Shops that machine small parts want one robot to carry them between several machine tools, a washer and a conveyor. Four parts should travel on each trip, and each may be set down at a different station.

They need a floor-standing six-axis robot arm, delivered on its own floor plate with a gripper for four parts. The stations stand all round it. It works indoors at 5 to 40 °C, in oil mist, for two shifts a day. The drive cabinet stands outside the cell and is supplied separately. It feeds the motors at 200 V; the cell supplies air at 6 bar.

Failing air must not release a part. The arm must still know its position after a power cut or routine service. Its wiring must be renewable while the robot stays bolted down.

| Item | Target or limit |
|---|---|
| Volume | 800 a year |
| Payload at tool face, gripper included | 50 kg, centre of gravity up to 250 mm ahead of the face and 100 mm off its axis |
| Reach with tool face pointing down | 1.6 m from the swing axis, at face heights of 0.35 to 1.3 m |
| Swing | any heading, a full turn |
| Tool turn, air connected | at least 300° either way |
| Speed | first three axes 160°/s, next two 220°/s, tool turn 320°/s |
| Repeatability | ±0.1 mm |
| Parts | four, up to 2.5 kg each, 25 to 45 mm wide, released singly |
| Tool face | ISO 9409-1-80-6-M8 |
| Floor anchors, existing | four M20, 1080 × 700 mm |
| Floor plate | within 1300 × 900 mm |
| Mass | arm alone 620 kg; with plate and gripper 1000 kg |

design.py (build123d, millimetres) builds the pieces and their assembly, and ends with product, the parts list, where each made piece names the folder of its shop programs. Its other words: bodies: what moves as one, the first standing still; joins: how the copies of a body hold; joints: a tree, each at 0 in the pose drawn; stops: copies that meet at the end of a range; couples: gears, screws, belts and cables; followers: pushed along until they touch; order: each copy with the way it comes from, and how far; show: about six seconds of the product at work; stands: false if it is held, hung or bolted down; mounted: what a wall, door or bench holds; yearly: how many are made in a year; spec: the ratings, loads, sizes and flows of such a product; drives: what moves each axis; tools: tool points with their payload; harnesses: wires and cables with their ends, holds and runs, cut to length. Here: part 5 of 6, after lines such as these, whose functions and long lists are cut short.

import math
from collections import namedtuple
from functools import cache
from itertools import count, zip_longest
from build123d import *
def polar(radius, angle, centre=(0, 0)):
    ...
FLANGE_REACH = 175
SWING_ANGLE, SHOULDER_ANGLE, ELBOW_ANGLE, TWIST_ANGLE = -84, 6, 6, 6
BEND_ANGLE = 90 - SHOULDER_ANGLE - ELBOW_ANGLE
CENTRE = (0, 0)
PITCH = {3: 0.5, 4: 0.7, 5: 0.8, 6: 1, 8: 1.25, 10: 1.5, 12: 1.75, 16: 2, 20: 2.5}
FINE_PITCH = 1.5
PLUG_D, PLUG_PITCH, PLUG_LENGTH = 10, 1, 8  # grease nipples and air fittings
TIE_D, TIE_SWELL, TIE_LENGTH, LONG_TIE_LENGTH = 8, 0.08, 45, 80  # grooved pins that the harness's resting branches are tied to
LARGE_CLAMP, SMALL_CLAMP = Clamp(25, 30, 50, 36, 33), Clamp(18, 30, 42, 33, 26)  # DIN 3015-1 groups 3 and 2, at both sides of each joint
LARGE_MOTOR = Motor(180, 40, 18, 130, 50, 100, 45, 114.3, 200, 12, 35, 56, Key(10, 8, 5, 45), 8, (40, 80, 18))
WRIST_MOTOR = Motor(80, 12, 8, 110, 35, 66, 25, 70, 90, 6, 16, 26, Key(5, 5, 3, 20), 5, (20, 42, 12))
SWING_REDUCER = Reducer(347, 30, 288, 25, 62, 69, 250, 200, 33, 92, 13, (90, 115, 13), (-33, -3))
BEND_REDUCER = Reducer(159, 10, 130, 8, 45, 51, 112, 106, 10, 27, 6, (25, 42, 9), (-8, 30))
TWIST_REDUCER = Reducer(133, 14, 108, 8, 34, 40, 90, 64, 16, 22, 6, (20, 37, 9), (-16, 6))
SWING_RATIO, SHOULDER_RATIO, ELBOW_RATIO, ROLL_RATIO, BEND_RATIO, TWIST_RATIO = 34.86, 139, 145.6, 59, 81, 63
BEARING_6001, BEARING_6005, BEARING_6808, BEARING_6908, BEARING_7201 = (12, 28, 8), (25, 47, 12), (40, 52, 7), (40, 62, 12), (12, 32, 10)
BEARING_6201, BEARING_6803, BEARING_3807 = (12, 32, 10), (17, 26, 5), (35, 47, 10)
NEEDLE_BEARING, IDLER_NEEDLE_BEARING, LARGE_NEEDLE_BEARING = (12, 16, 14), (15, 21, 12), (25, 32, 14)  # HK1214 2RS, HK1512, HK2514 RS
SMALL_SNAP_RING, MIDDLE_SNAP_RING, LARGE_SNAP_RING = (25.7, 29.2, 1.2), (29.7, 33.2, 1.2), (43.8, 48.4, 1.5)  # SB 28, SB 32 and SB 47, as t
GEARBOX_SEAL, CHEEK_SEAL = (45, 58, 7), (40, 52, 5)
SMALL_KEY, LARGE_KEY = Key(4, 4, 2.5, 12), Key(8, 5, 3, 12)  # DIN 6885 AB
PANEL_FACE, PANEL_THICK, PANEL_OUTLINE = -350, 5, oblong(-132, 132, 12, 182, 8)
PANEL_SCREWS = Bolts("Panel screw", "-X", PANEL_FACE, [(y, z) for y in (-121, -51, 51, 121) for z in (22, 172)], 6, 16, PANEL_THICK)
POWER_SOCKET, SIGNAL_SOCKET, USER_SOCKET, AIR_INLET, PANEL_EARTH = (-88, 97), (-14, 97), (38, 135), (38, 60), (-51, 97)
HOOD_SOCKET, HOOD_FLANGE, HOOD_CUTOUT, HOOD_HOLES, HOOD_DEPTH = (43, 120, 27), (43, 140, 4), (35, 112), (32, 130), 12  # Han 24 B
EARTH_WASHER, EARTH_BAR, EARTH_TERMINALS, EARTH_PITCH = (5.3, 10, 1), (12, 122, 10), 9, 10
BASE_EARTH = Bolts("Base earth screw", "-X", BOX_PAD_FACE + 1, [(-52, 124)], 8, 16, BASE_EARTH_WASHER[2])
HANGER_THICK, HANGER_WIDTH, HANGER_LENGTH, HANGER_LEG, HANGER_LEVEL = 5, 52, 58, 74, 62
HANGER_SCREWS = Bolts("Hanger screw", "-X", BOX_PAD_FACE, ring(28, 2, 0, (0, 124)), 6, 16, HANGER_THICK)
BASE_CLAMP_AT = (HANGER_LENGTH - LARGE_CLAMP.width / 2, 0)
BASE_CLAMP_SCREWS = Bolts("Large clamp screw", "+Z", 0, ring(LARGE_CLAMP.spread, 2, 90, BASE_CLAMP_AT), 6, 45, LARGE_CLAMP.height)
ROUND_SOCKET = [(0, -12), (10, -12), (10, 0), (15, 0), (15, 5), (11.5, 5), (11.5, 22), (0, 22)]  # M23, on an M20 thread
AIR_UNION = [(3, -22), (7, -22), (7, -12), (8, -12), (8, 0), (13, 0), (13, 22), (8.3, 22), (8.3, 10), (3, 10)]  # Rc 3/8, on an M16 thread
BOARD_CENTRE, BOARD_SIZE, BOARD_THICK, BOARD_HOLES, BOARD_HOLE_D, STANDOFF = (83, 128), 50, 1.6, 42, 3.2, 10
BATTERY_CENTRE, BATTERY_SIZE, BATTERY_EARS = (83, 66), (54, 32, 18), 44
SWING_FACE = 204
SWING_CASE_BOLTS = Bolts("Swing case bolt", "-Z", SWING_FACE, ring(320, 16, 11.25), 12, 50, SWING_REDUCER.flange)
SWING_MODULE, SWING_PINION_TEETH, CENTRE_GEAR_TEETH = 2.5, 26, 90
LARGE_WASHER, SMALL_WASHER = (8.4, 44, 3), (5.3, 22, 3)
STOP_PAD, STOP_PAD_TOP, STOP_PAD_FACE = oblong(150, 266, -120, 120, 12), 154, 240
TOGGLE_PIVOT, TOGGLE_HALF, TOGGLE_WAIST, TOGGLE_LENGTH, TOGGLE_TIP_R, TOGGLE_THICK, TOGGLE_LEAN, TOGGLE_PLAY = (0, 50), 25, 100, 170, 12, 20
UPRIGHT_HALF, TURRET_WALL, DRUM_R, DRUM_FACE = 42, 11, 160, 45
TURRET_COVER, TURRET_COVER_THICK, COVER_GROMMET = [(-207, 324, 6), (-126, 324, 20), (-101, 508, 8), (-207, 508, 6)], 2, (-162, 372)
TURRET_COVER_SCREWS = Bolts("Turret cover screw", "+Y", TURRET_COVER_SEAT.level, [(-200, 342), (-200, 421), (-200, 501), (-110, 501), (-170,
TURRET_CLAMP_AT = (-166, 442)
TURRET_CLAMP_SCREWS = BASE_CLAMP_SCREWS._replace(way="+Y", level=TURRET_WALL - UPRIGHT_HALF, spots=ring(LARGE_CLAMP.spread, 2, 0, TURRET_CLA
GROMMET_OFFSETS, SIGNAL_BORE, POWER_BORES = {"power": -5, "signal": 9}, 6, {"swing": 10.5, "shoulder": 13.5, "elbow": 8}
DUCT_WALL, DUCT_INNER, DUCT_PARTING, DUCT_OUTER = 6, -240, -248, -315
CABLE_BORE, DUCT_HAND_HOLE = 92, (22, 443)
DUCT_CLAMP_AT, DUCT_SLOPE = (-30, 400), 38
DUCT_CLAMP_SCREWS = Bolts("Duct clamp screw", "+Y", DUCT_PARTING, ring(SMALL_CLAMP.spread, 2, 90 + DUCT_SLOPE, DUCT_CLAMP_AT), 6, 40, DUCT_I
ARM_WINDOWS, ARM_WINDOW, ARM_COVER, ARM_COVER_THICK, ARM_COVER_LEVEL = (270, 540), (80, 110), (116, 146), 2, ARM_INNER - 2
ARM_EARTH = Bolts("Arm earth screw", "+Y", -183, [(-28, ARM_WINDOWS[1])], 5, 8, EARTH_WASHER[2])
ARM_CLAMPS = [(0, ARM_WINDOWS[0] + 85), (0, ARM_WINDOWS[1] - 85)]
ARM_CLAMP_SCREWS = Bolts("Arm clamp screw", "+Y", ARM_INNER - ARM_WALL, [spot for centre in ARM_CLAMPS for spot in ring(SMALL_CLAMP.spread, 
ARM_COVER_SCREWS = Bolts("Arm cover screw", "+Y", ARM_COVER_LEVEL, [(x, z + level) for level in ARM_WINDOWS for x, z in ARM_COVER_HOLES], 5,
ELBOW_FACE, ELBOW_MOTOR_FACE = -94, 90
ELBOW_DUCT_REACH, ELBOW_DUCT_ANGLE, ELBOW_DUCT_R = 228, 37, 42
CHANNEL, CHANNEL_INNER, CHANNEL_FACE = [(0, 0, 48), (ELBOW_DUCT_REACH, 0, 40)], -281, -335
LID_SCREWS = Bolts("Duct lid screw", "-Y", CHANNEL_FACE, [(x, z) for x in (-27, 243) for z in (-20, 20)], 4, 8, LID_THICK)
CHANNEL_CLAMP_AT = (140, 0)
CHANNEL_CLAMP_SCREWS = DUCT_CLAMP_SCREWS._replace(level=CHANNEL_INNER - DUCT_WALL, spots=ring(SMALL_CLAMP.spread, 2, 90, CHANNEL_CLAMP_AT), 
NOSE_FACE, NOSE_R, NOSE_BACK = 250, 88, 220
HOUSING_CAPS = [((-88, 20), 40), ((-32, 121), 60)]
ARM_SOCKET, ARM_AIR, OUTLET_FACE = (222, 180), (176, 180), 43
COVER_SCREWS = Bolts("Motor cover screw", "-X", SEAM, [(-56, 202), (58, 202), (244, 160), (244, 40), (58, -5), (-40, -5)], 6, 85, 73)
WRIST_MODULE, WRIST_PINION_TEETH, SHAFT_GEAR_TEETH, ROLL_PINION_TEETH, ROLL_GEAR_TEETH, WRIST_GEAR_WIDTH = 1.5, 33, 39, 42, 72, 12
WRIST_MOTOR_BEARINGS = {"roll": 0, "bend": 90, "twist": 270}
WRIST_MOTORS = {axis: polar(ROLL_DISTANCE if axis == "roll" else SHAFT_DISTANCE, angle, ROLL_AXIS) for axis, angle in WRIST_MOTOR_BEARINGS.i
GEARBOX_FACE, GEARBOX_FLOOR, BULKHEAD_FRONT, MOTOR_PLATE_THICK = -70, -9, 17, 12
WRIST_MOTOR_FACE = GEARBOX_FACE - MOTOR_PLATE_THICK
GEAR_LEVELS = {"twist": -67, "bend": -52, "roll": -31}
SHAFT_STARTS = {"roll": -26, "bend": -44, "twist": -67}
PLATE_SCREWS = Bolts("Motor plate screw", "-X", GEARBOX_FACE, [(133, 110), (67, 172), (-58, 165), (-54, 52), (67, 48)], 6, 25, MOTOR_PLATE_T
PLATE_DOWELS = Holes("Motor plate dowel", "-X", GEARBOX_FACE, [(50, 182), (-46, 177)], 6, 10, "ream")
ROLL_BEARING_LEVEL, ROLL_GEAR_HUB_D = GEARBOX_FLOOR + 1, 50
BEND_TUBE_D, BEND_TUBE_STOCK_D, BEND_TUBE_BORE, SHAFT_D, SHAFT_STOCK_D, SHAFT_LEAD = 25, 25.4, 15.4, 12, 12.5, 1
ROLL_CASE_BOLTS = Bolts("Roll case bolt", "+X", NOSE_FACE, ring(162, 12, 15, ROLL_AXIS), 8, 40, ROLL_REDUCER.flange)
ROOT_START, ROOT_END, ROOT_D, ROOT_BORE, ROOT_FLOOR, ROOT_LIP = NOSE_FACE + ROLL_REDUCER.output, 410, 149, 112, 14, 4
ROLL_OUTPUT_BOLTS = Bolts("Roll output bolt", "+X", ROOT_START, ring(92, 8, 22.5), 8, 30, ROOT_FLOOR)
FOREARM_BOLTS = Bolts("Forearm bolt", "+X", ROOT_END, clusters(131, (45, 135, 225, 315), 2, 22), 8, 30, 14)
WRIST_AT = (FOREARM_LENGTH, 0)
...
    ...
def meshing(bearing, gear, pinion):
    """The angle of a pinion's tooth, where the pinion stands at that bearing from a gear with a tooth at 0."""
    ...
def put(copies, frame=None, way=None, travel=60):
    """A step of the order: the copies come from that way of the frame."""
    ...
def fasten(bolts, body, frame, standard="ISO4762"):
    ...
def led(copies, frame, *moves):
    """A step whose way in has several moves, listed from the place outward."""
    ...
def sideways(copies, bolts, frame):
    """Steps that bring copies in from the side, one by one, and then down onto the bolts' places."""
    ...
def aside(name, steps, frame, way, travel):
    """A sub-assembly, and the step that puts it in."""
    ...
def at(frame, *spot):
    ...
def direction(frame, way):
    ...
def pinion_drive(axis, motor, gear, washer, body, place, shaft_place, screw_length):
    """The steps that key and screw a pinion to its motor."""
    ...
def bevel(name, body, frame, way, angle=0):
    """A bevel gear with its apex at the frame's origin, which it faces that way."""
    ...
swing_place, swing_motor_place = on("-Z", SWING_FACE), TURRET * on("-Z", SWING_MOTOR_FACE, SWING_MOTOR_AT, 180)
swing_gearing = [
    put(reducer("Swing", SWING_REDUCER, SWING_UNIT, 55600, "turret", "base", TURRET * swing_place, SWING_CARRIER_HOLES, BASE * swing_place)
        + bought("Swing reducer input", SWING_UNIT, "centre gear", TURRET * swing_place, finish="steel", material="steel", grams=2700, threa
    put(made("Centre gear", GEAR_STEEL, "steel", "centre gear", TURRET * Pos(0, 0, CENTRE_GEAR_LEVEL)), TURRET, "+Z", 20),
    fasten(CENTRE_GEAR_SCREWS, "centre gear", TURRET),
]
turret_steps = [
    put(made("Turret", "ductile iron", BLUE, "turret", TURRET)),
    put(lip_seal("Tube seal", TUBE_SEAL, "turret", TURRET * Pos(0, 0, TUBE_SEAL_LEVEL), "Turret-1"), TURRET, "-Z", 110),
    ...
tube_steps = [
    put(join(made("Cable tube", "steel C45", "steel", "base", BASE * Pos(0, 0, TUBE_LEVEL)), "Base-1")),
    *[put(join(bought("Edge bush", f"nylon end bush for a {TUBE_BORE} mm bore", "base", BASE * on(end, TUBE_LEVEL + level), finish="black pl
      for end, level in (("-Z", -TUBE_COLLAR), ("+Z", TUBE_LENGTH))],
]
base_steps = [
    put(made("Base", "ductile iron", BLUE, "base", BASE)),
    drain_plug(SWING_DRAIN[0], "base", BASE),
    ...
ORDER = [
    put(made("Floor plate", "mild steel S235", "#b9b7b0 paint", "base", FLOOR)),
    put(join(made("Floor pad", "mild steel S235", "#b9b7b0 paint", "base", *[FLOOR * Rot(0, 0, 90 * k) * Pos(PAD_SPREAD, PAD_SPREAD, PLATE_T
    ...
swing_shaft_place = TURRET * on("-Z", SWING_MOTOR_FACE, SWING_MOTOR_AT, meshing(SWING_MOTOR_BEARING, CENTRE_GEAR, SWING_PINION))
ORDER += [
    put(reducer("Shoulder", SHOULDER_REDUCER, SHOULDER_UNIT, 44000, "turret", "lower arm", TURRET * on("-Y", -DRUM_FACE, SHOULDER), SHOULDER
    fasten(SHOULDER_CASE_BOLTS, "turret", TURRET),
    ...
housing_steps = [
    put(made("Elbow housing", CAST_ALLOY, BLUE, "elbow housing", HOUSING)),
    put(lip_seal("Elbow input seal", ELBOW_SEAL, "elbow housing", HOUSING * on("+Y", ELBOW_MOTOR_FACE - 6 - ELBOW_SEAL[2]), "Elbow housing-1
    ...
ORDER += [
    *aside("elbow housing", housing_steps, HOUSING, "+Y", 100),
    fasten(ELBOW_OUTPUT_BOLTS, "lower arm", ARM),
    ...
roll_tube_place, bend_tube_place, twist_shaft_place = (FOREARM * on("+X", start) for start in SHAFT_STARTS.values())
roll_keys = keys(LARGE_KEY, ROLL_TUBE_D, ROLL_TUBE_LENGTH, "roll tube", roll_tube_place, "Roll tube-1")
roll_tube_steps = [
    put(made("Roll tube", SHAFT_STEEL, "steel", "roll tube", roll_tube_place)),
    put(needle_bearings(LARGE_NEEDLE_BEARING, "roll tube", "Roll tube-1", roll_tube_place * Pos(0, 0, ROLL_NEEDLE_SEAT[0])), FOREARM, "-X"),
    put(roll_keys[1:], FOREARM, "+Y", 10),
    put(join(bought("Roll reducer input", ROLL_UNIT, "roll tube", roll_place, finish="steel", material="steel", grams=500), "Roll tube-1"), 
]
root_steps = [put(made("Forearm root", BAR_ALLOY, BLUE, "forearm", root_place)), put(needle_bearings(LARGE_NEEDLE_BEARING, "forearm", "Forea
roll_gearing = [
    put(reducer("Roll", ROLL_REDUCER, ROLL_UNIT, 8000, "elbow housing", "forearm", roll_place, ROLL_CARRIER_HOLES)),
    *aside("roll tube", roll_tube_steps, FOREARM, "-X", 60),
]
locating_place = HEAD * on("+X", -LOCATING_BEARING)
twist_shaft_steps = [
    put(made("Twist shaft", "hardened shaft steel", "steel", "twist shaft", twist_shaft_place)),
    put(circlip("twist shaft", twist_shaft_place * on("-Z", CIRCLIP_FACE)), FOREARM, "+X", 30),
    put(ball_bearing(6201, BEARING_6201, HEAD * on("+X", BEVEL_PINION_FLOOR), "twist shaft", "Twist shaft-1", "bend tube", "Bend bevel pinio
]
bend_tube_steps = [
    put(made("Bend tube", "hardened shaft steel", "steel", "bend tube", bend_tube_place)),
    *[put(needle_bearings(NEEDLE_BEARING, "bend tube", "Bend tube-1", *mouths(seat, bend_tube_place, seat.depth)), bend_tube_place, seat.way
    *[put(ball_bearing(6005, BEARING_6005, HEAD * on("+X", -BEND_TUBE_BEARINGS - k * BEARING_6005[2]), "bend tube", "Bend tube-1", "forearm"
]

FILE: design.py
forearm_steps = [
    put(made("Forearm", CAST_ALLOY, BLUE, "forearm", FOREARM)),
    *aside("bend tube", bend_tube_steps, FOREARM, "+X", TWIST_SHAFT_LENGTH + 90),
    put(snap_ring(BEARING_6005[1], LARGE_SNAP_RING, "forearm", HEAD * on("+X", -BEND_TUBE_BEARINGS)), FOREARM, "+X", 120),
    put(shim(LARGE_SHIM, "bend tube", HEAD * on("+X", -BEND_TUBE_BEARINGS)), FOREARM, "+X", 120),
    put(keys(LARGE_KEY, BEND_TUBE_D, BEND_TUBE_LENGTH, "bend tube", bend_tube_place, "Bend tube-1", one_end=True), FOREARM, "+X", 120),
    put(join(bevel("Bend bevel pinion", "bend tube", HEAD, "+X"), "Bend tube-1"), FOREARM, "+X", 120),
    *aside("twist shaft", twist_shaft_steps, FOREARM, "+X", TWIST_SHAFT_LENGTH + 90),
    put(snap_ring(BEARING_6201[1], MIDDLE_SNAP_RING, "bend tube", locating_place), FOREARM, "+X", 110),
    put(shim(SHIM, "twist shaft", locating_place), FOREARM, "+X", 110),
    put(keys(SMALL_KEY, SHAFT_D, TWIST_SHAFT_LENGTH, "twist shaft", twist_shaft_place, "Twist shaft-1", one_end=True), FOREARM, "+X", 110),
    put(join(bevel("Mitre gear", "twist shaft", HEAD, "+X"), "Twist shaft-1"), FOREARM, "+X", 110),
]
bend_gear_place, twist_gear_place = FOREARM * on("-X", GEAR_LEVELS["bend"] + BEND_GEAR_END), FOREARM * on("+X", GEAR_LEVELS["twist"] - TWIST_GEAR.start)
roll_gear_steps = [
    put(join(made("Roll gear", GEAR_STEEL, "steel", "roll tube", FOREARM * on("-X", ROLL_BEARING_LEVEL)), "Roll tube-1")),
    put(ball_bearing(3807, BEARING_3807, bend_gear_place, "bend tube", "Bend gear-1", "roll tube", "Roll gear-1"), FOREARM, "-X", 20),
    put(made("Bend gear", GEAR_STEEL, "steel", "bend tube", bend_gear_place), FOREARM, "-X", 20),  # a sleeve through the roll gear's bore backs the inner ring
]
twist_gear_steps = [
    put(made("Twist gear", GEAR_STEEL, "steel", "twist shaft", twist_gear_place)),
    *[put(ball_bearing(6803, BEARING_6803, twist_gear_place * Pos(0, 0, start), "twist shaft", "Twist gear-1", body, None), FOREARM, side, 20)
      for (_, start, _), body, side in zip(TWIST_GEAR_JOURNALS, ("elbow housing", "bend tube"), ("-X", "+X"))],
]
motor_plate_steps = [
    put(made("Motor plate", BAR_ALLOY, "aluminium", "elbow housing", HOUSING)),
    put(bought("Wave washer", f"wave washer for a {BEARING_6803[1]} mm bearing seat, 60 N", "elbow housing", FOREARM * on("+X", GEARBOX_FACE - PLATE_POCKET), finish="blackened steel", material="spring steel"), HOUSING, "+X", 20),
    *aside("twist gear", twist_gear_steps, HOUSING, "+X", 20),
]
ORDER += [
    *aside("roll gearing", roll_gearing, FOREARM, "+X", 300),
    fasten(ROLL_CASE_BOLTS, "elbow housing", HOUSING),
    put(ball_bearing(6908, BEARING_6908, FOREARM * on("+X", ROLL_BEARING_LEVEL), "roll tube", "Roll tube-1", "elbow housing", "Elbow housing-1"), FOREARM, "-X", 140),
    put(roll_keys[:1], FOREARM, "-X", 120),
    *aside("roll and bend gears", roll_gear_steps, FOREARM, "-X", 130),
    *aside("forearm root", root_steps, FOREARM, "+X", 20),
    fasten(ROLL_OUTPUT_BOLTS, "forearm", FOREARM),
    *locating_pins("Plate", PLATE_DOWELS, "elbow housing", HOUSING, "Elbow housing-1"),
    *aside("motor plate", motor_plate_steps, HOUSING, "-X", 80),
    fasten(PLATE_SCREWS, "elbow housing", HOUSING),
    *aside("forearm", forearm_steps, FOREARM, "+X", ROOT_END - SHAFT_STARTS["twist"] + 10),
    *sideways(screws(FOREARM_BOLTS, "forearm", FOREARM), FOREARM_BOLTS, FOREARM),
    *[put(nipples(plugs, "elbow housing", HOUSING), HOUSING, plugs.way) for plugs in (GEARBOX_PLUGS, ROLL_PLUGS)],
]
for name, gear, screw_length in (("roll", ROLL_GEAR, 50), ("bend", BEND_GEAR, 30), ("twist", TWIST_GEAR, 16)):
    motor_place, pinion_place = (HOUSING * on("+X", WRIST_MOTOR_FACE, WRIST_MOTORS[name], angle) for angle in (0, meshing(WRIST_MOTOR_BEARINGS[name], gear, WRIST_PINIONS[name])))
    ORDER += aside(f"{name} drive", pinion_drive(name, WRIST_MOTOR, WRIST_PINIONS[name], SMALL_WASHER, "elbow housing", motor_place, pinion_place, screw_length), HOUSING, "-X", 120)
ORDER.append(fasten(WRIST_MOTOR_BOLTS, "elbow housing", HOUSING))

# ---- Wrist
BEND_UNIT = f"cycloidal reducer, size 42N, {BEND_RATIO}:1, 412 N m, with its input in two ball bearings"
TWIST_UNIT = f"cycloidal reducer, size 25N, {TWIST_RATIO}:1, 245 N m, with its input in two ball bearings"
BEND_CARRIER_HOLES = carrier_holes(BEND_REDUCER, BEND_OUTPUT_BOLTS, WRIST_AT)
TWIST_CARRIER_HOLES = carrier_holes(TWIST_REDUCER, FLANGE_SCREWS) + [FLANGE_DOWELS._replace(level=TWIST_REDUCER.output, spots=[(x, -y) for x, y in FLANGE_DOWELS.spots])]
idle_angle = BEND_ANGLE % (360 / CROSS_BEVEL.teeth)  # how far the bent wrist has rolled its gears past a whole tooth
IDLER = WRIST * INCLINED
bend_place, twist_place, reducer_cover_place = on("+Y", BEND_FACE), WRIST * on("+X", TWIST_FACE), WRIST * on("-Y", BEND_FACE)
cross_shaft_place, inclined_shaft_place = HEAD * on("+Y", MITRE_END, CENTRE, 90), IDLER * on("+X", CROSS_END, CENTRE, 180 - idle_angle)
bend_gearing = [
    put(reducer("Bend", BEND_REDUCER, BEND_UNIT, 6000, "wrist", "forearm", WRIST * bend_place, BEND_CARRIER_HOLES, HEAD * bend_place)
        + bought("Bend reducer input", BEND_UNIT, "bend input", HEAD * on("+Y", BEND_FACE, CENTRE, 90), finish="steel", material="steel", grams=300)),
    put(shim(LARGE_SHIM, "bend input", HEAD * on("+Y", -BEND_INPUT_SHOULDER)), HEAD, "+Y", 30),
    put(keys(LARGE_KEY, BEND_TUBE_D, -BEND_FACE - BEND_END, "bend input", PLACES["Bend reducer input"][0], "Bend reducer input-1", one_end=True), HEAD, "+Y", 30),
    put(join(bevel("Bend bevel gear", "bend input", HEAD, "+Y", 90), "Bend reducer input-1"), HEAD, "+Y", 30),
]
twist_gearing = [
    put(reducer("Twist", TWIST_REDUCER, TWIST_UNIT, 3600, "wrist", "flange", twist_place, TWIST_CARRIER_HOLES, TOOL * on("-Z", FLANGE_REACH - TWIST_FACE))
        + bought("Twist reducer input", TWIST_UNIT, "twist input", twist_place * Rot(0, 0, 90 + idle_angle), finish="steel", material="steel", grams=180)),
    put(join(bevel("Twist bevel gear", "twist input", WRIST * Pos(TWIST_APEX, 0, 0), "+X", 90 + idle_angle), "Twist reducer input-1"), WRIST, "-X", 30),  # an anvil backs the input through the carrier's bore, which the tool flange closes later
    put(circlip("twist input", twist_place * on("-Z", TWIST_INPUT_SEAT[1])), WRIST, "-X", 30),
]
cross_bearings = [ball_bearing(7201, BEARING_7201, HEAD * on("+Y", level), "cross shaft", "Cross shaft-1", "forearm", "Bearing sleeve-1") for level in CROSS_BEARINGS]
cross_shaft_steps = [
    put(join(made("Bearing sleeve", "steel C45", "steel", "forearm", HEAD * on("+Y", 0)), "Forearm-1")),
    put(cross_bearings[0], HEAD, "-Y", 30),
    put(made("Cross shaft", "hardened shaft steel", "steel", "cross shaft", cross_shaft_place), HEAD, "+Y"),
    put(shim(BEARING_SPACER, "cross shaft", HEAD * on("+Y", SLEEVE_RIB[0])), HEAD, "+Y", 30),
    put(cross_bearings[1], HEAD, "+Y", 30),
    *[put(shim(SHIM, "cross shaft", HEAD * on(side, level)), HEAD, side, 30) for side, level in (("-Y", CROSS_BEARINGS[0]), ("+Y", CROSS_BEARINGS[1] + BEARING_7201[2]))],
    *[put([key], HEAD, side, 30) for key, side in zip(keys(SMALL_KEY, SHAFT_D, CROSS_SHAFT_LENGTH, "cross shaft", cross_shaft_place, "Cross shaft-1"), ("+Z", "+Y"))],
    put(join(bevel("Mitre gear", "cross shaft", HEAD, "-Y", 90), "Cross shaft-1"), HEAD, "-Y", 30),
    put(join(bevel("Cross bevel gear", "cross shaft", HEAD * Pos(0, CROSS_APEX, 0), "+Y", 90), "Cross shaft-1"), HEAD, "+Y", 40),
    *[step for screw in CROSS_SCREWS for step in (put(end_washer(CROSS_WASHER, "cross shaft", *mouths(screw, HEAD)), HEAD, screw.way, 10), fasten(screw, "cross shaft", HEAD))],
]
inclined_keys = keys(SMALL_KEY, SHAFT_D, INCLINED_SHAFT_LENGTH, "inclined shaft", inclined_shaft_place, "Inclined shaft-1")
idler_gear_steps = [
    put(join(bevel("Cross bevel gear", "inclined shaft", IDLER, "-X", 180 - idle_angle), "Inclined shaft-1")),
    put(inclined_keys[:1], IDLER, "-X", 20),
    put(shim(SHIM, "inclined shaft", IDLER * on("+X", CROSS_BEVEL.back)), IDLER, "+X", 20),
]
idler_end = IDLER * on("+X", IDLER_FACE - BEARING_SPACER[2])
gear_cover_steps = [
    put(made("Gear cover", CAST_ALLOY, BLUE, "wrist", WRIST)),
    put(needle_bearings(IDLER_NEEDLE_BEARING, "wrist", "Gear cover-1", IDLER * on("+X", IDLER_NEEDLE)), IDLER, "+X"),
    *aside("idler gear", idler_gear_steps, WRIST, "-Y", 60),
    put(made("Inclined shaft", "hardened shaft steel", "steel", "inclined shaft", inclined_shaft_place), IDLER, "+X", 100),
    *[put(ball_bearing(6001, BEARING_6001, IDLER * on("+X", IDLER_SHOULDER + k * BEARING_6001[2]), "inclined shaft", "Inclined shaft-1", "wrist", "Gear cover-1"), IDLER, "+X", 40) for k in (0, 1)],
    put(snap_ring(BEARING_6001[1], SMALL_SNAP_RING, "wrist", idler_end), IDLER, "+X", 30),
    put(shim(BEARING_SPACER, "inclined shaft", idler_end), IDLER, "+X", 30),
    put(inclined_keys[1:], IDLER, "-Y", 30),
    put(join(bevel("Twist bevel gear", "inclined shaft", IDLER * Pos(APEX_DISTANCE, 0, 0), "+X", 180 - idle_angle), "Inclined shaft-1"), IDLER, "+X", 30),
]

ORDER += [
    put(join(bought("End cap", f"sealing cap {END_CAP_D}x{END_CAP_THICK}", "forearm", HEAD * on("+X", END_CAP_LEVEL), finish=BLUE, material="rubber NBR", grams=25), "Forearm-1"), HEAD, "+X", 40),
    drain_plug(BEND_OUTLET, "forearm", FOREARM),
    put(made("Wrist body", CAST_ALLOY, BLUE, "wrist", WRIST), WRIST, "+X", 170),
    *aside("bend gearing", bend_gearing, HEAD, "-Y", 80),
    fasten(BEND_OUTPUT_BOLTS, "forearm", FOREARM),
    put(made("Reducer cover", BAR_ALLOY, BLUE, "wrist", reducer_cover_place), WRIST, "-Y", 30),
    fasten(BEND_CASE_BOLTS, "wrist", WRIST),
    put(nipples(REDUCER_COVER_PLUG, "wrist", reducer_cover_place), WRIST, "-Y", 20),
    *aside("cross shaft", cross_shaft_steps, HEAD, "+Y", 80),
    fasten(SLEEVE_SCREWS, "forearm", FOREARM),
    put(lip_seal("Cheek seal", CHEEK_SEAL, "wrist", WRIST * on("-Y", SUPPORT_LEVEL), "Wrist body-1"), HEAD, "+Y", 40),
    put(ball_bearing(6808, BEARING_6808, HEAD * on("+Y", SUPPORT_LEVEL), "forearm", "Bearing sleeve-1", "wrist", "Wrist body-1", "glue"), HEAD, "+Y", 40),  # it finds its own place before the compound sets
    *aside("twist gearing", twist_gearing, WRIST, "+X", 60),
    fasten(TWIST_CASE_BOLTS, "wrist", WRIST),
    drain_plug(TWIST_INLET, "wrist", WRIST),
    *locating_pins("Gear cover", COVER_DOWELS, "wrist", WRIST, "Wrist body-1"),
    *aside("gear cover", gear_cover_steps, WRIST, "+Y", 80),
    fasten(GEAR_COVER_SCREWS, "wrist", WRIST),
    window_plug(WINDOW_PLUG, "wrist", WRIST),
    *aside("tool flange", [put(made("Tool flange", "steel C45", "zinc steel", "flange", TOOL)), diamond_pins("Flange diamond pin", FLANGE_DOWELS, "flange", TOOL, "Tool flange-1")], TOOL, "-Z", 30),
    fasten(FLANGE_SCREWS, "flange", TOOL),
]

# ---- Sockets, battery and covers
PANEL_OUTSIDE = PANEL_FACE - PANEL_THICK
BOARD = BASE * on("+X", BOARD_SCREWS.level, BOARD_CENTRE)
METAL = {"finish": "chrome", "material": "brass"}
ROUND, ROUND_THREAD = "M23 panel socket, 12 pins, M20x1.5", thread(True, 20, FINE_PITCH, 0, ROUND_SOCKET[0][1])
UNION = ("Air union", "bulkhead union Rc 3/8 to 6 mm hose, M16x1.5"), {"grams": 70, "threads": [thread(True, 16, FINE_PITCH, 0, AIR_UNION[2][1]), thread(False, PIPE_THREAD, 1.337, 22, 10)], **METAL}
panel_steps = [
    put(made("Connector panel", "mild steel S235", BLUE, "base", BASE * on("+X", PANEL_OUTSIDE))),
    *[put(bought(name, f"heavy-duty bulkhead socket, size 24B, 250 V, {contacts}", "base", BASE * on("-X", PANEL_OUTSIDE, spot), finish="grey paint", material="aluminium", grams=330), BASE, "-X", 30)
      for name, contacts, spot in (("Power socket", "modules for 6 x 70 A, 3 x 40 A with 4 x 10 A, and 20 x 16 A, with a leading earth", POWER_SOCKET), ("Signal socket", "46 contacts", SIGNAL_SOCKET))],
    put(bought("Earth bar", f"earth bar, {EARTH_TERMINALS} screw terminals for 1 to 16 mm2", "base", BASE * on("+X", PANEL_FACE, PANEL_EARTH), **METAL), BASE, "+X", 20),
    *earthing(EARTH_SCREW, "base", BASE),
    fasten(SOCKET_SCREWS, "base", BASE),
    put(bought("Base user socket", ROUND, "base", BASE * on("-X", PANEL_OUTSIDE, USER_SOCKET), grams=60, threads=[ROUND_THREAD], **METAL), BASE, "-X", 30),
    put(bought(*UNION[0], "base", BASE * on("-X", PANEL_OUTSIDE, AIR_INLET), **UNION[1]), BASE, "-X", 30),
    *[put(bought(name, f"lock nut M{d}x1.5", "base", BASE * on("+X", PANEL_FACE, spot), threads=[thread(False, d, FINE_PITCH, 0, 5)], **METAL), BASE, "+X", 30) for name, d, spot in (("Socket nut", 20, USER_SOCKET), ("Union nut", 16, AIR_INLET))],
    put(bought("Standoff", "hexagon spacer M3x10, male and female", "base", *[BASE * on("+X", PANEL_FACE, spot) for spot in BOARD_SCREWS.spots], threads=[thread(True, 3, PITCH[3], 0, -4), thread(False, 3, PITCH[3], STANDOFF, 3)], **METAL), BASE, "+X", 20),
    put(made("Battery board", "FR4", "green", "base", BOARD), BASE, "+X", 20),
    fasten(BOARD_SCREWS, "base", BASE),
    put(bought("Battery", "lithium battery pack 3.6 V 5.2 Ah, cased, with fuse and lead", "base", BASE * on("+X", PANEL_FACE, BATTERY_CENTRE), finish="black plastic", material="ABS", grams=45), BASE, "+X", 20),
    fasten(BATTERY_SCREWS, "base", BASE),
]
turret_cover_steps = [
    put(made("Turret cover", "steel DC01", BLUE, "turret", TURRET * on("-Y", head_level(TURRET_COVER_SCREWS)))),
    grommet("Cover grommet", "turret", TURRET * on("+Y", head_level(TURRET_COVER_SCREWS), COVER_GROMMET, 90), "Turret cover-1"),
]
HANGER = BASE * on("-Z", HANGER_LEVEL, (head_level(HANGER_SCREWS), 0))
socket_place, union_place = (HOUSING * on("+X", OUTLET_FACE, spot) for spot in (ARM_SOCKET, ARM_AIR))
ORDER += [
    put(bought("Arm user socket", ROUND, "elbow housing", socket_place, grams=60, threads=[ROUND_THREAD, thread(True, 23, 1, 5, 22)], **METAL), HOUSING, "+X", 40),
    put(bought(*UNION[0], "elbow housing", union_place, **UNION[1]), HOUSING, "+X", 40),
    *earthing(BASE_EARTH, "base", BASE),
    # the arm's harness is laid here, and the halves of each clamp are then put round it
    {"group": "base clamp", "steps": [
        put(made("Harness hanger", "mild steel S235", "zinc steel", "base", HANGER)),
        put(harness_clamps(LARGE_CLAMP, "base", HANGER * Pos(BASE_CLAMP_AT)), HANGER, "+Z"),
        fasten(BASE_CLAMP_SCREWS, "base", HANGER),
    ]},
    led(["@base clamp"], BASE, (-20, 0, 18), (-180, 0, 0)),
    put(screws(HANGER_SCREWS, "base", BASE), BASE, "-X", 150),
    led(harness_clamps(LARGE_CLAMP, "turret", TURRET * on("+Y", TURRET_CLAMP_SCREWS.level, TURRET_CLAMP_AT, 90)), TURRET, (6, 4, 0), (0, 80, 0)),
    fasten(TURRET_CLAMP_SCREWS, "turret", TURRET),
    led(harness_clamps(SMALL_CLAMP, "turret", TURRET * on("-Y", DUCT_CLAMP_SCREWS.level, DUCT_CLAMP_AT, DUCT_SLOPE)), TURRET, point("Y", -2, *DUCT_HAND_HOLE) - point("Y", 0, *DUCT_CLAMP_AT), (0, 50, 0), (-250, 0, 0)),
    fasten(DUCT_CLAMP_SCREWS, "turret", TURRET, "ISO7380"),
    *[led(harness_clamps(SMALL_CLAMP, "lower arm", ARM * on("-Y", ARM_CLAMP_SCREWS.level, spot, 90)), ARM, (0, -2, window - spot[1]), (0, 50, 0)) for spot, window in zip(ARM_CLAMPS, ARM_WINDOWS)],
    fasten(ARM_CLAMP_SCREWS, "lower arm", ARM, "ISO7380"),
    put(harness_clamps(SMALL_CLAMP, "elbow housing", DUCT * on("-Y", CHANNEL_CLAMP_SCREWS.level, CHANNEL_CLAMP_AT)), DUCT, "-Y"),
    fasten(CHANNEL_CLAMP_SCREWS, "elbow housing", DUCT, "ISO7380"),
    *aside("turret cover", turret_cover_steps, TURRET, "+Y", 30),
    fasten(TURRET_COVER_SCREWS, "turret", TURRET, "ISO7380"),
    {"group": "swing drive", "steps": pinion_drive("swing", LARGE_MOTOR, SWING_PINION, LARGE_WASHER, "turret", swing_motor_place, swing_shaft_place, 20)},
    led(["@swing drive"], TURRET, (0, 0, 80), (0, 300, 0)),
    put(screws(SWING_MOTOR_BOLTS, "turret", TURRET), TURRET, "+Z", 400),
    *aside("connector panel", panel_steps, BASE, "-X", 60),
    fasten(PANEL_SCREWS, "base", BASE),
    put(made("Arm cover", "steel DC01", BLUE, "lower arm", *[ARM * on("+Y", ARM_COVER_LEVEL, (0, z)) for z in ARM_WINDOWS]), ARM, "+Y", 20),
    fasten(ARM_COVER_SCREWS, "lower arm", ARM, "ISO7380"),
    put(made("Duct lid", "stainless steel 304", "stainless steel", "elbow housing", DUCT * on("-Y", CHANNEL_FACE)), DUCT, "-Y", 20),
    fasten(LID_SCREWS, "elbow housing", DUCT, "ISO7380"),
    put(made("Motor cover", CAST_ALLOY, BLUE, "elbow housing", HOUSING), HOUSING, "-X", 200),
    fasten(COVER_SCREWS, "elbow housing", HOUSING),
    *[put(cap_plug(d, "elbow housing", HOUSING * on("+Z", CAP_LEVEL, spot), "Elbow housing-1"), HOUSING, "+Z", 20) for spot, d in HOUSING_CAPS],
    put(cap_plug(HOUSING_CAPS[1][1], "turret", TURRET * on("+Y", DUCT_INNER, DUCT_HAND_HOLE), "Shoulder duct-1"), TURRET, "+Y", 10),
]

# ---- Gripper and its air
JAW_UNIT = "pneumatic gripper cylinder with parallel jaws, 6 bar, 16 mm a jaw, 600 N, closed by spring and opened by air, jaws coupled by rack and pinion"
UNIT_PLACES = [
    TOOL * Pos(0, 0, CARRIER_BOTTOM),
    TOOL * Pos(CARRIER_REACH + UNIT_SIZE[0] / 2, 0, UNIT_TOP),
    TOOL * Pos(-CARRIER_REACH - UNIT_SIZE[0] / 2, 0, UNIT_TOP),
    TOOL * Pos(0, CARRIER_BACK + UNIT_SIZE[1] / 2, UNIT_TOP) * Rot(0, 0, 180),
]


def jaw_unit(number, way):
    """A jaw unit with its fingers, and the step that puts it on from that way."""
    place = UNIT_PLACES[number - 1]
    jaws = {f"jaw {number}{side}": place * Rot(0, 0, angle) * Pos(JAW_SPREAD, 0, 0) for side, angle in (("a", 0), ("b", 180))}
    parts = bought("Jaw cylinder", JAW_UNIT, "flange", place, finish="brass", material="aluminium", grams=1900, threads=female(THROTTLE_THREAD))
    parts += bought("Jaw guide", JAW_UNIT, "flange", place, finish="blackened steel", material="steel", grams=700)
    parts += bought("Jaw pinion", JAW_UNIT, f"jaw pinion {number}", place, finish="steel", material="steel", grams=8)
    for body, jaw in jaws.items():
        parts += bought("Jaw", JAW_UNIT, body, jaw, finish="blackened steel", material="steel", grams=200, threads=female(JAW_THREADS))
    steps = [put(parts)]
    for body, jaw in jaws.items():
        finger = made("Finger", "steel C45", "blackened steel", body, jaw * on("-Y", FINGER_THICK / 2))
        steps += [put(finger, jaw, "-Y", 40), dowels("Finger dowel", FINGER_DOWEL, body, jaw, *finger), fasten(FINGER_SCREWS, body, jaw)]
    return aside(f"jaw unit {number}", steps, TOOL, way, 40)


clamp_place = BRACKET * on("-Z", 0, (0, CLAMP_OUT), CLAMP_ANGLE)
swivel_place, strap_place = WRIST * on("-X", FLANGE_REACH, CENTRE, -SWIVEL_INLET_ANGLE), WRIST * on("+Y", GEAR_COVER_TOP)
ROTARY_UNION = "pneumatic rotary union for a robot flange ISO 9409-1-80, four ways with 4 mm push-in ports, on its own ball bearings"
STUD = [thread(True, PLUG_D, PLUG_PITCH, 0, 2 - PLUG_LENGTH)]
CLAMP_PLASTIC = {"finish": "black plastic", "material": "PP", "grams": 14}
carrier_steps = [
    put(made("Gripper carrier", BAR_ALLOY, "aluminium", "flange", TOOL)),
    *[step for holes in (CARRIER_DOWELS, MIDDLE_UNIT_DOWELS, *UNIT_DOWELS) for step in locating_pins("Carrier", holes, "flange", TOOL, "Gripper carrier-1")],
]
ORDER += [
    diamond_pins("Flange diamond pin", FLANGE_PINS[0]._replace(depth=FLANGE_DOWELS.depth), "flange", TOOL, "Tool flange-1"),
    put(bought("Rotary union hub", ROTARY_UNION, "flange", TOOL, finish="aluminium", material="aluminium", grams=1050, threads=female(SWIVEL_THREADS))
        + bought("Rotary union ring", ROTARY_UNION, "wrist", swivel_place, finish="aluminium", material="aluminium", grams=550), TOOL, "-Z", 30),
    fasten(ADAPTER_SCREWS, "flange", TOOL),
    put(made("Torque strap", "stainless steel 304", "stainless steel", "wrist", strap_place), WRIST, "+Y", 20),
    fasten(STRAP_SCREWS, "wrist", WRIST),
    *aside("gripper carrier", carrier_steps, TOOL, "-Z", 30),
    fasten(CARRIER_SCREWS, "flange", TOOL),
    *jaw_unit(1, "-Z"),
    fasten(MIDDLE_UNIT_SCREWS, "flange", TOOL),
    *[step for k, bolts in enumerate(UNIT_SCREWS) for step in (*jaw_unit(k + 2, bolts.way), fasten(bolts, "flange", TOOL))],
    put(bought("Throttle", "exhaust throttle with silencer M10", "flange", *mouths(THROTTLE_THREAD, UNIT_PLACES[1]), finish="brass", material="brass", grams=90, threads=STUD), TOOL, "+X", 20),
    put(made("Valve bracket", "stainless steel 304", "stainless steel", "elbow housing", SHELF), HOUSING, "+X", 40),
    fasten(VALVE_BRACKET_SCREWS, "elbow housing", HOUSING),
    put(bought("Air filter", "in-line air filter R 3/8 with a plain outlet stem", "elbow housing", union_place, grams=110, threads=[thread(True, PIPE_THREAD, 1.337, 22, FILTER_START)], **METAL), HOUSING, "+X", 30),
    put(bought("Valve", "block of four 3/2 solenoid valves, 24 V 2 W each, with exhaust throttles, push-in inlet and conduit gland", "elbow housing", SHELF,
               finish="aluminium", material="aluminium", grams=220, threads=female(VALVE_THREADS)), HOUSING, "+X", 40),
    fasten(VALVE_SCREWS, "elbow housing", SHELF),
    put(bought("Round plug", "M23 cable plug, 12 pins", "elbow housing", socket_place, grams=110, threads=[thread(False, 23, 1, 8, 22)], **METAL), HOUSING, "+X", 30),
    put(made("Hose bracket", "stainless steel 304", "stainless steel", "forearm", BRACKET), FOREARM, "+Z", 20),
    fasten(BRACKET_SCREWS, "forearm", FOREARM),
    put(bought("Hose clamp", f"clamp for {HOSE_CLAMP.bore} mm conduit", "forearm", clamp_place, **CLAMP_PLASTIC), FOREARM, "-Z", 30),
    fasten(CLAMP_SCREWS, "forearm", BRACKET),
    put(bought("Wrist hose clamp", f"clamp for a bundle of {WRIST_CLAMP.bore} mm", "wrist", strap_place * Pos(*STRAP_CLAMP_AT, STRAP_THICK), **CLAMP_PLASTIC), WRIST, "+Y", 30),
    fasten(STRAP_CLAMP_SCREWS, "wrist", strap_place),
]


# ======== Joints, gear trains and drives

def hinge(name, carrier, moves, frame, way, spot=(0, 0, 0), limits=None, pose=0):
    joint = {"name": name, "type": "hinge", "on": carrier, "moves": moves, "at": at(frame, *spot), "axis": direction(frame, WAYS[way])}
    return joint | {"range": [limit - pose for limit in limits]} if limits else joint


def rotor_hinge(axis, carrier, frame, way):
    motor, place, _ = MOTORS[axis]
    return hinge(f"{axis} rotor", carrier, f"{axis} rotor", frame, way) | {"at": at(place, 0, 0, -motor.bearing[2] / 2)}


JOINTS = [
    hinge("swing", "base", "turret", TURRET, "+Z", (0, 0, SWING_FACE), (-180, 180), SWING_ANGLE),
    hinge("shoulder", "turret", "lower arm", ARM, "+Y", (0, -DRUM_FACE, 0), (-90, 135), SHOULDER_ANGLE),
    hinge("elbow", "lower arm", "elbow housing", HOUSING, "+Y", (0, ELBOW_FACE, 0), (-170, 80), ELBOW_ANGLE),
    hinge("roll", "elbow housing", "forearm", FOREARM, "+X", (NOSE_FACE, 0, 0), (-360, 360)),
    hinge("bend", "forearm", "wrist", HEAD, "+Y", (0, 0, 0), (-125, 125), BEND_ANGLE),
    hinge("twist", "wrist", "flange", WRIST, "+X", (TWIST_FACE, 0, 0), (-360, 360), TWIST_ANGLE),
    hinge("centre gear", "turret", "centre gear", TURRET, "+Z", (0, 0, SWING_FACE)),
    rotor_hinge("swing", "turret", TURRET, "+Z"),
    rotor_hinge("shoulder", "turret", TURRET, "+Y"),
    rotor_hinge("elbow", "elbow housing", HOUSING, "+Y"),
    *[rotor_hinge(axis, "elbow housing", HOUSING, "+X") for axis in WRIST_MOTORS],
    hinge("roll tube", "elbow housing", "roll tube", FOREARM, "+X", (ROLL_BEARING_LEVEL, 0, 0)),
    hinge("bend tube", "forearm", "bend tube", HEAD, "+X", (-BEND_TUBE_BEARINGS, 0, 0)),
    hinge("bend input", "wrist", "bend input", HEAD, "+Y", (0, RING_FACE, 0)),
    hinge("twist shaft", "forearm", "twist shaft", HEAD, "+X", (-BEND_TUBE_BEARINGS, 0, 0)),  # its bearings sit in the bend tube
    hinge("cross shaft", "wrist", "cross shaft", HEAD, "+Y", (0, SLEEVE_RIB[0], 0)),  # its bearings sit in the forearm's sleeve, on the same axis
    hinge("inclined shaft", "wrist", "inclined shaft", IDLER, "+X", (IDLER_FACE - BEARING_6001[2], 0, 0)),
    hinge("twist input", "wrist", "twist input", WRIST, "+X", (TWIST_FACE, 0, 0)),
    hinge("stop toggle", "base", "stop toggle", BASE, "+X", (STOP_PAD_FACE + TOGGLE_THICK / 2, *TOGGLE_PIVOT), (-TOGGLE_LEAN, TOGGLE_LEAN), TOGGLE_LEAN),
]
FOLLOWERS = [{"joint": "stop toggle", "between": ["Stop toggle-1", "Turret-1"], "pushed": True}]
STOPS = [{"joint": "stop toggle", "at": -2 * k * TOGGLE_LEAN, "between": ["Stop toggle-1", f"Toggle buffer-{k + 1}"]} for k in (0, 1)]


def geared(follows, drive, ratio, *between, **words):
    return {"follows": follows, "drive": drive, "ratio": ratio, "between": between, **words}


def reduced(follows, axis, ratio, output="carrier"):
    return geared(follows, axis, ratio, f"{axis.title()} reducer input-1", f"{axis.title()} reducer {output}-1", unit=True)


SHAFT_STAGE, ROLL_STAGE, SWING_STAGE = SHAFT_GEAR_TEETH / WRIST_PINION_TEETH, ROLL_GEAR_TEETH / ROLL_PINION_TEETH, CENTRE_GEAR_TEETH / SWING_PINION_TEETH
COUPLES = [  # each names one driver, but the bend motor also turns with the roll, and the twist motor with the roll and the bend
    reduced("centre gear", "swing", -SWING_RATIO),
    geared("swing rotor", "centre gear", -SWING_STAGE, "Swing pinion-1", "Centre gear-1"),
    reduced("shoulder rotor", "shoulder", SHOULDER_RATIO),
    reduced("elbow rotor", "elbow", -ELBOW_RATIO),
    reduced("roll tube", "roll", ROLL_RATIO),
    geared("roll rotor", "roll tube", -ROLL_STAGE, "Roll pinion-1", "Roll gear-1"),
    reduced("bend input", "bend", -BEND_RATIO),
    geared("bend tube", "bend input", (1 - BEND_RATIO) / BEND_RATIO, "Bend bevel pinion-1", "Bend bevel gear-1"),  # 1:1, but the input's angle counts from the case, which turns
    geared("bend rotor", "bend tube", -SHAFT_STAGE, "Bend pinion-1", "Bend gear-1"),
    reduced("twist input", "twist", TWIST_RATIO),
    geared("inclined shaft", "twist input", -1, "Twist bevel gear-2", "Twist bevel gear-1"),
    geared("cross shaft", "inclined shaft", 1, "Cross bevel gear-1", "Cross bevel gear-2"),
    geared("twist shaft", "cross shaft", 1, "Mitre gear-1", "Mitre gear-2"),
    geared("twist rotor", "twist shaft", -SHAFT_STAGE, "Twist pinion-1", "Twist gear-1"),
]


def drive(axis, rated, peak, ratio, efficiency, speed, **words):
    """A drive's ratings at the joint, from the motor's torques in N m."""
    return {"joint": axis, "by": MOTORS[axis][2][:2], "rated": round(rated * ratio * efficiency), "peak": round(peak * ratio * efficiency), "speed": speed, "brake": True, **words}


DRIVES = [  # the amplifiers limit each motor to what its reducer and its wires bear
    drive("swing", 19, 47, SWING_RATIO * SWING_STAGE, 0.8, 180),
    drive("shoulder", 27.5, 71, SHOULDER_RATIO, 0.85, 178),
    drive("elbow", 9.8, 29.4, ELBOW_RATIO, 0.85, 178),
    drive("roll", 3.18, 9.2, ROLL_RATIO * ROLL_STAGE, 0.8, 250),
    drive("bend", 3.18, 9.55, (BEND_RATIO - 1) * SHAFT_STAGE, 0.8, 250, **{"with": "roll"}),
    drive("twist", 3.18, 9.55, TWIST_RATIO * SHAFT_STAGE, 0.74, 360, **{"with": "bend"}),  # and with the roll
]

for number, unit_place in enumerate(UNIT_PLACES, 1):
    for k, (side, way) in enumerate((("a", "-X"), ("b", "+X"))):
        jaw_name = f"jaw {number}{side}"
        JOINTS.append({"name": jaw_name, "type": "slide", "on": "flange", "moves": jaw_name, "at": at(unit_place, -sign(way) * JAW_SPREAD, 0, JAW_LEVEL), "axis": direction(unit_place, WAYS[way]), "range": [0, JAW_STROKE]})
    pinion_name, rolled = f"jaw pinion {number}", math.radians(JAW_PINION_D / 2)
    JOINTS.append(hinge(pinion_name, "flange", pinion_name, unit_place, "+Z", (0, 0, RACK_LEVEL)))
    COUPLES.append(geared(pinion_name, f"jaw {number}a", 1 / rolled, f"Jaw pinion-{number}", f"Jaw-{2 * number - 1}", unit=True))
    COUPLES.append(geared(f"jaw {number}b", pinion_name, rolled, f"Jaw-{2 * number}", f"Jaw pinion-{number}", unit=True))
    DRIVES.append({"joint": f"jaw {number}a", "by": [f"Jaw cylinder-{number}", f"Jaw-{2 * number - 1}"], "rated": 600, "peak": 600, "speed": 80})


def jaws(travel):
    return {f"jaw {number + 1}a": travel for number in range(len(UNIT_PLACES))}


SHOW = [
    {"move": {"shoulder": 12, "elbow": 4, "bend": -16}, "seconds": 0.9},
    {"move": jaws(JAW_STROKE), "seconds": 0.4},
    {"move": {"swing": 40, "shoulder": -25, "elbow": -15, "roll": 70, "bend": -30, "twist": -45}, "seconds": 1.3},
    {"move": {"swing": 95, "shoulder": 30, "elbow": -22, "roll": 0, "bend": -8, "twist": 90}, "seconds": 1.5},
    {"move": jaws(0), "seconds": 0.4},
    {"move": {"swing": 0, "shoulder": 0, "elbow": 0, "bend": 0, "twist": 0}, "seconds": 1.5},
]


# ======== Wiring
# The cabinet holds the amplifiers, the brake outputs, the safety relays and the I/O, and plugs in at the base.
# Power socket: from each axis's amplifier U, V, W at 200 V, and from its brake output 24 V (1 A large, 0.5 A elbow, 0.3 A wrist).
#   Each amplifier holds its current to a peak for 3 s, and trips if the mean square passes what the wires bear without end:
#   swing 66 and 27 A, shoulder 100 and 39 A, elbow 54 and 18 A, each wrist axis 17 and 5.7 A.
#   The stop buttons, gate and enable switch open two contactors in the cabinet, which cut both rails, so that the spring brakes close.
#   The socket's leading earth goes to the earth bar on the panel, and from there one wire to each motor, one to the base and one to the lower arm.
# Signal socket: for each absolute encoder two wires for 5 V 0.15 A and a thin screened pair for data; two more bring the battery board's 3.6 V,
#   which keeps its turn counter. Each screen has a contact of its own, and is earthed in the cabinet. No jacketed multicore crosses a joint.
# User socket: 24 V 0.1 A from four outputs to the gripper's valves, and a spare. Air: 6 bar, base to elbow housing to valves to jaw units.

MOTOR_WIRES = {  # JIS size, amps and socket module of the phases, then of the brake
    "swing": (("8 mm2", 27, "large"), ("AWG20", 1, "small")),
    "shoulder": (("14 mm2", 39, "large"), ("AWG20", 1, "small")),
    "elbow": (("4 mm2", 18, "middle"), ("AWG20", 0.5, "middle")),
    **{axis: (("AWG16", 5.7, "small"), ("AWG16", 0.3, "small")) for axis in WRIST_MOTORS},
}
POWER_MODULES = {"large": (6, 70, 28), "middle": (7, 40, -6), "small": (20, 16, -30)}  # contacts, their amps, height in the socket
SCREENED = {"kind": "2x0.14 screened robot cable, twisted pair, PTFE", "d": 2.6}
BUNDLE = {"arm": 9, "branch": 7.5}  # the bundle's radius as it thins


def socket(copy, plug, frame, spot, out, **words):
    return {"on": copy, "by": plug, "at": at(frame, *spot), "out": direction(frame, WAYS[out]), **words}


def panel_socket(drawn, plug, spot, **words):
    return socket("Connector panel-1", plug, BASE, spot, "+X", drawn=drawn, after="@connector panel", **words)


def hold(frame, spot, along, **words):
    return {**words, "at": at(frame, *spot), "along": direction(frame, Vector(along).normalized())}


def clamped(name, number, clamp, **words):
    return hold(PLACES[name][number - 1], (0, 0, clamp.height / 2), (1, 0, 0), by=f"{name}-{number}", **words)


def way(frame, *spots):
    return [at(frame, *spot) for spot in spots]


def braided(*via):
    return {"via": via, "cover": "braid"}


def covered(cover, *via):
    return {"via": via, "cover": cover}


def beside(pin, bundle, angle, y):
    """Where the bundle lies against a tie pin that stands along y."""
    x, z = polar(TIE_D / 2 + BUNDLE[bundle], angle, pin)
    return x, y, z


HOOD_BACK = PANEL_OUTSIDE + HOOD_DEPTH
ends = {
    **{f"{name} module": panel_socket("Power socket-1", f"heavy-duty {number}", (HOOD_BACK, POWER_SOCKET[0], POWER_SOCKET[1] + height), amps=amps) for name, (number, amps, height) in POWER_MODULES.items()},
    "socket earth": socket("Power socket-1", "ferrule", BASE, (HOOD_BACK, POWER_SOCKET[0], POWER_SOCKET[1] + 50), "+X"),
    "signal": panel_socket("Signal socket-1", "heavy-duty 46", (HOOD_BACK, *SIGNAL_SOCKET), amps=16, keyed="coding pins"),
    "user in": panel_socket("Base user socket-1", "M23 12", (PANEL_OUTSIDE - ROUND_SOCKET[0][1], *USER_SOCKET)),
    "air in": socket("Air union-1", "fitting", BASE, (PANEL_OUTSIDE - AIR_UNION[0][1], *AIR_INLET), "+X"),
    "earth bar": socket("Earth bar-1", "ferrule", BASE, (PANEL_FACE + EARTH_BAR[2], *PANEL_EARTH), "+X", row=[0, 0, 1], pitch=EARTH_PITCH),
    "arm earth": socket("Arm earth screw-1", "ring M5", ARM, point("Y", head_level(ARM_EARTH), *ARM_EARTH.spots[0]), "-Z", row=direction(ARM, WAYS["+Y"])),
    "base earth": socket("Base earth screw-1", "ring M8", BASE, point("X", head_level(BASE_EARTH), *BASE_EARTH.spots[0]), "-Y", row=direction(BASE, WAYS["-X"])),
    "backup": {"board": "Battery board-1", "ref": "J3"},
    "user out": socket("Elbow housing-1", "M23 12", HOUSING, (OUTLET_FACE + ROUND_SOCKET[0][1], *ARM_SOCKET), "-X", drawn="Arm user socket-1", fitted_in_place=True),
    "air out": socket("Air union-2", "fitting", HOUSING, (OUTLET_FACE + AIR_UNION[0][1], *ARM_AIR), "-X"),
}
VALVE_CORES = [*[[f"VALVE {pin}", str(pin), str(pin), colour, 0.1] for pin, colour in enumerate(("brown", "white", "black", "grey"), 1)], ["VALVE 0V", "5", "5", "blue", 0.4]]
wires = [["PE", f"earth bar.{terminal}", f"{end}.1", f"{size} mm2 PTFE flex green-yellow", 0] for terminal, end, size in ((7, "arm earth", 6), (8, "socket earth", 14), (9, "base earth", 14))]
wires += [[net, f"user in.{pin}", f"user out.{pin}", f"AWG24 PTFE flex {colour}", amps] for net, pin, _, colour, amps in [*VALVE_CORES, ["SPARE", "6", "6", "pink", 0.1]]]
cables = [{"kind": "PU hose 6x4", "d": 6, "from": "air in", "to": "air out"}]
contacts = {name: count(1) for name in (*POWER_MODULES, "signal")}
for k, (axis, (phase, brake_lead)) in enumerate(MOTOR_WIRES.items()):
    motor, motor_place, (_, _, brake, encoder, *_) = MOTORS[axis]
    power_plug, signal_plug = ("Mega-Fit 2x3", "Micro-Fit 2x4") if motor is WRIST_MOTOR else ("M40 6" if motor is LARGE_MOTOR else "M23 6", "M12 8")
    marking = {"keyed": f"sleeve marked {axis}", "fitted_in_place": motor is not WRIST_MOTOR} | ({"after": "Swing motor bolt-1"} if axis == "swing" else {})
    ends[f"{axis} power"] = socket(brake, power_plug, motor_place, power_socket(motor), "+X", **marking)
    ends[f"{axis} signal"] = socket(encoder, signal_plug, motor_place, signal_socket(motor), "+X", **marking)
    for pin, net, colour, (size, amps, module) in ((1, "U", "red", phase), (2, "V", "white", phase), (3, "W", "black", phase), (5, "BRAKE", "yellow", brake_lead), (6, "BRAKE 0V", "blue", brake_lead)):
        wires.append([f"{net} {k + 1}", f"{module} module.{next(contacts[module])}", f"{axis} power.{pin}", f"{size} PTFE flex {colour}", amps])
    wires.append(["PE", f"earth bar.{k + 1}", f"{axis} power.4", f"{phase[0]} PTFE flex green-yellow", 0])
    pair = [(f"DATA+ {k + 1}", 3, "blue", 0.02), (f"DATA- {k + 1}", 4, "white", 0.02), ("SCREEN", 7, "grey", 0)]
    wires += [[f"{net} {k + 1}", f"signal.{next(contacts['signal'])}", f"{axis} signal.{pin}", f"AWG22 PTFE flex {colour}", 0.15] for net, pin, colour in (("5V", 1, "red"), ("0V", 2, "black"))]
    cables.append({**SCREENED, "from": "signal", "to": f"{axis} signal", "cores": [[net, str(next(contacts["signal"])), str(pin), colour, amps] for net, pin, colour, amps in pair]})
    wires += [[net, f"backup.{2 * k + pin}", f"{axis} signal.{4 + pin}", f"AWG24 PTFE flex {colour}", 0.001] for net, pin, colour in (("VBAT", 1, "orange"), ("GND", 2, "brown"))]
holds = {  # the clamps are tightened with their joint in the middle of its range
    "box": hold(BASE, (-215, 0, HANGER_LEVEL - LARGE_CLAMP.height / 2), (1, 0, 0)),
    **{name: clamped("Large harness clamp", number, LARGE_CLAMP, after=step) for number, (name, step) in enumerate((("base", "@base clamp"), ("turret", "Large clamp screw-3")), 1)},
    **{name: clamped("Small harness clamp", number, SMALL_CLAMP, after=step) for number, (name, step) in enumerate((
        ("shoulder duct", "Duct clamp screw-1"), ("arm foot", "Arm clamp screw-1"), ("arm head", "Arm clamp screw-3"), ("elbow duct", "Duct clamp screw-3")), 1)},
    **{f"{axis} {kind} exit": hold(PLACES[name][0], (offset, 0, -wall / 2), (0, 0, 1), by=f"{name}-1")
       for axis, name, wall in (("swing", "Cover grommet", TURRET_COVER_THICK), ("shoulder", "Grommet", TURRET_WALL), ("elbow", "Elbow grommet", TURRET_WALL))
       for kind, offset in GROMMET_OFFSETS.items()},
    "turret window": hold(TURRET, beside(BRANCH_TIES.spots[0], "branch", 270, 20), (1, 0, 0), tie="Tie pin-2"),
    "turret floor": hold(TURRET, beside(TURRET_TIES.spots[0], "branch", 270, -6), (1, 0, 0), tie="Tie pin-1"),
    "housing": hold(HOUSING, beside(HOUSING_TIES.spots[0], "arm", 270, -22), (-1, 0, 0), tie="Long tie pin-1"),
    "side": hold(HOUSING, beside(SIDE_TIES.spots[0], "branch", 180, 70), (0, 0, -1), tie="Long tie pin-2"),
    "wing": hold(HOUSING, (5, 90, 185), (-1, 1, 0)),
    "wing tie": hold(HOUSING, (-30, WING_TIES.spots[0][0], WING_TIES.spots[0][1] - TIE_D / 2 - BUNDLE["branch"]), (-1, 1, 0), tie="Long tie pin-3"),
    "wrist motors": hold(HOUSING, (-130, 205, 135), (-1, 0, 0)),
}
runs = [
    # slack, to draw the panel out and change the battery
    *[braided(end, length, "box") for end, length in (("large module", 235), ("middle module", 225), ("small module", 225), ("earth bar", 220), ("signal", 215), ("backup", 260))],
    *[[end, length, "box"] for end, length in (("socket earth", 240), ("user in", 230), ("air in", 220), ("base earth", 170))],
    ["box", 39, "base"],
    # over the three joints the wires lie loose and greased, so that each twists along the whole free length
    ["base", 790, *way(BASE, (-60, 0, 40), (0, 0, 95)), *way(TURRET, (0, 0, 300), (0, 0, 435), (-75, -4, 495), (-140, -10, 490)), "turret"],
    ["shoulder duct", 665, *way(TURRET, (90, -280, 495), (140, -235, 532)), *way(ARM, (0, -175, 20), (0, -162, 80)), "arm foot"],
    ["arm head", 630, *way(ARM, (0, -187, 690), (0, -197, 765), (0, -197, 810), (0, -240, 865)), *way(DUCT, (50, -305, 0)), "elbow duct"],
    braided("turret", 105, "swing power exit"),
    covered("sleeve", "swing power exit", 340, *way(TURRET, (-215, 125, 365), (-295, 136, 410)), "swing power"),
    ["turret", 95, "swing signal exit"],
    covered("sleeve", "swing signal exit", 220, *way(TURRET, (-185, 85, 430), (-195, 110, 505)), "swing signal"),
    braided("turret", 210, *way(TURRET, (-125, 15, 345)), "turret window", 122, "turret floor"),
    braided("turret floor", 105, "shoulder power exit"),
    covered("sleeve", "shoulder power exit", 225, "shoulder power"),
    ["turret floor", 105, "shoulder signal exit"],
    covered("sleeve", "shoulder signal exit", 275, "shoulder signal"),
    braided("turret", 425, *way(TURRET, (-135, 0, 372), (-107, -70, 356), (-107, -200, 352)), "shoulder duct"),
    braided("arm foot", 101, "arm head"),
    ["arm head", 110, "arm earth"],
    braided("elbow duct", 400, *way(DUCT, (ELBOW_DUCT_REACH, -250, 0), (ELBOW_DUCT_REACH, -90, 0)), "housing"),
    braided("housing", 165, *way(HOUSING, (62, 25, 175)), "side"),
    braided("side", 195, *way(HOUSING, (100, 48, 65), (150, 45, 40)), "elbow power exit"),
    covered("sleeve", "elbow power exit", 215, "elbow power"),
    ["side", 170, *way(HOUSING, (100, 55, 70), (145, 55, 45)), "elbow signal exit"],
    covered("sleeve", "elbow signal exit", 250, "elbow signal"),
    braided("housing", 170, "wing"),
    ["wing", 210, *way(HOUSING, (-45, 180, 170)), "user out"],
    ["wing", 150, *way(HOUSING, (-30, 150, 175)), "air out"],
    braided("wing", 78, "wing tie", 128, "wrist motors"),
    *[step for axis, length in (("roll", 120), ("bend", 180), ("twist", 200)) for step in (braided("wrist motors", length, f"{axis} power"), ["wrist motors", length + 30, f"{axis} signal"])],
]
JAW_HOSE = {"kind": "PU hose 4x2.5 black", "d": 4}
HARNESSES = [
    {"name": "Arm", "after": "Base earth screw-1", "ends": ends, "holds": holds, "runs": runs, "wires": wires, "cables": cables},
    {
        "name": "Battery lead", "after": "Battery screw-1",
        "ends": {"cell": socket("Battery-1", "lead", BASE, (PANEL_FACE + BATTERY_SIZE[2], *BATTERY_CENTRE), "+X"), "board": {"board": "Battery board-1", "ref": "J1"}},
        "runs": [["cell", 70, "board"]],
        "wires": [["CELL1", "cell.1", "board.1", "AWG24 red", 0.01], ["GND", "cell.2", "board.2", "AWG24 black", 0.01]],
    },
    {
        "name": "Valve cable",
        "ends": {"plug": socket("Arm user socket-1", "M23 12", socket_place, (0, 0, 78), "+Z", drawn="Round plug-1"),
                 "coils": socket("Valve-1", "lead", SHELF, (VALVE_OUTLET, VALVE_SIZE[1] / 2 + 6, VALVE_SIZE[2] / 2), "+Y")},
        "runs": [["plug", 75, "coils"]],
        "cables": [{"kind": "5x0.25 flex cable", "d": 4.8, "from": "plug", "to": "coils", "cores": VALVE_CORES}],
    },
    {
        "name": "Gripper hose",
        "ends": {"valves": socket("Valve-1", "fitting", SHELF, (VALVE_OUTLET, 0, -10), "-Z"),
                 "union": socket("Rotary union ring-1", "fitting", swivel_place, (SWIVEL_PORT_FACE, 0, SWIVEL_LEVEL), "+X", row=direction(swivel_place, Vector(0, 2, 1).normalized()), pitch=10)},
        "holds": {"forearm": clamped("Hose clamp", 1, HOSE_CLAMP), "wrist": clamped("Wrist hose clamp", 1, WRIST_CLAMP)},
        "runs": [
            covered("conduit 12", "valves", 960, *way(HOUSING, (215, 160, 30), (430, 55, -90), (570, 50, -55), (700, 70, 70)), "forearm"),
            covered("spiral", "forearm", 370, *way(HEAD, (-70, 116, 50)), *way(WRIST, (20, 122, 30)), "wrist"),
            ["wrist", 140, "union"],
        ],
        "cables": [{**JAW_HOSE, "from": "valves", "to": "union"} for _ in UNIT_PLACES],
    },
    *[{
        "name": f"Jaw hose {number}",
        "ends": {"union": socket("Rotary union hub-1", "fitting", TOOL * Rot(0, 0, angle), (SWIVEL_PORT_FACE, 0, SWIVEL_OUTLET_LEVEL), "+X"),
                 "cylinder": socket(f"Jaw cylinder-{number}", "fitting", UNIT_PLACES[number - 1], UNIT_PORT, "+Y")},
        "runs": [["union", length, "cylinder"]],
        "cables": [{**JAW_HOSE, "from": "union", "to": "cylinder"}],
    } for number, (angle, length) in enumerate(zip(SWIVEL_OUTLETS, (140, 150, 150, 145)), 1)],
]
AIR_FLOW = {"of": "air", "bar": 6, "in": at(swivel_place, SWIVEL_PORT_FACE - 2, *SWIVEL_INLETS[0]), "out": at(TOOL, *polar(SWIVEL_PORT_FACE - 2, SWIVEL_OUTLETS[0]), SWIVEL_OUTLET_LEVEL)}  # across the twist axis


# ======== Assembly

def copies(name, piece):
    return [place * piece for place in PLACES[name]]


def screw_copies(name):
    standard, d, length = SCREW_SIZES[name]
    return copies(name, make_cap_screw(d, length) if standard == "ISO4762" else make_button_screw(d, length))


if __name__ == "__main__":
    assembly = Compound(children=[
        PLACES["Swing reducer case"][0] * make_reducer_case(SWING_REDUCER, SWING_CASE_BOLTS),  # Swing reducer case-1
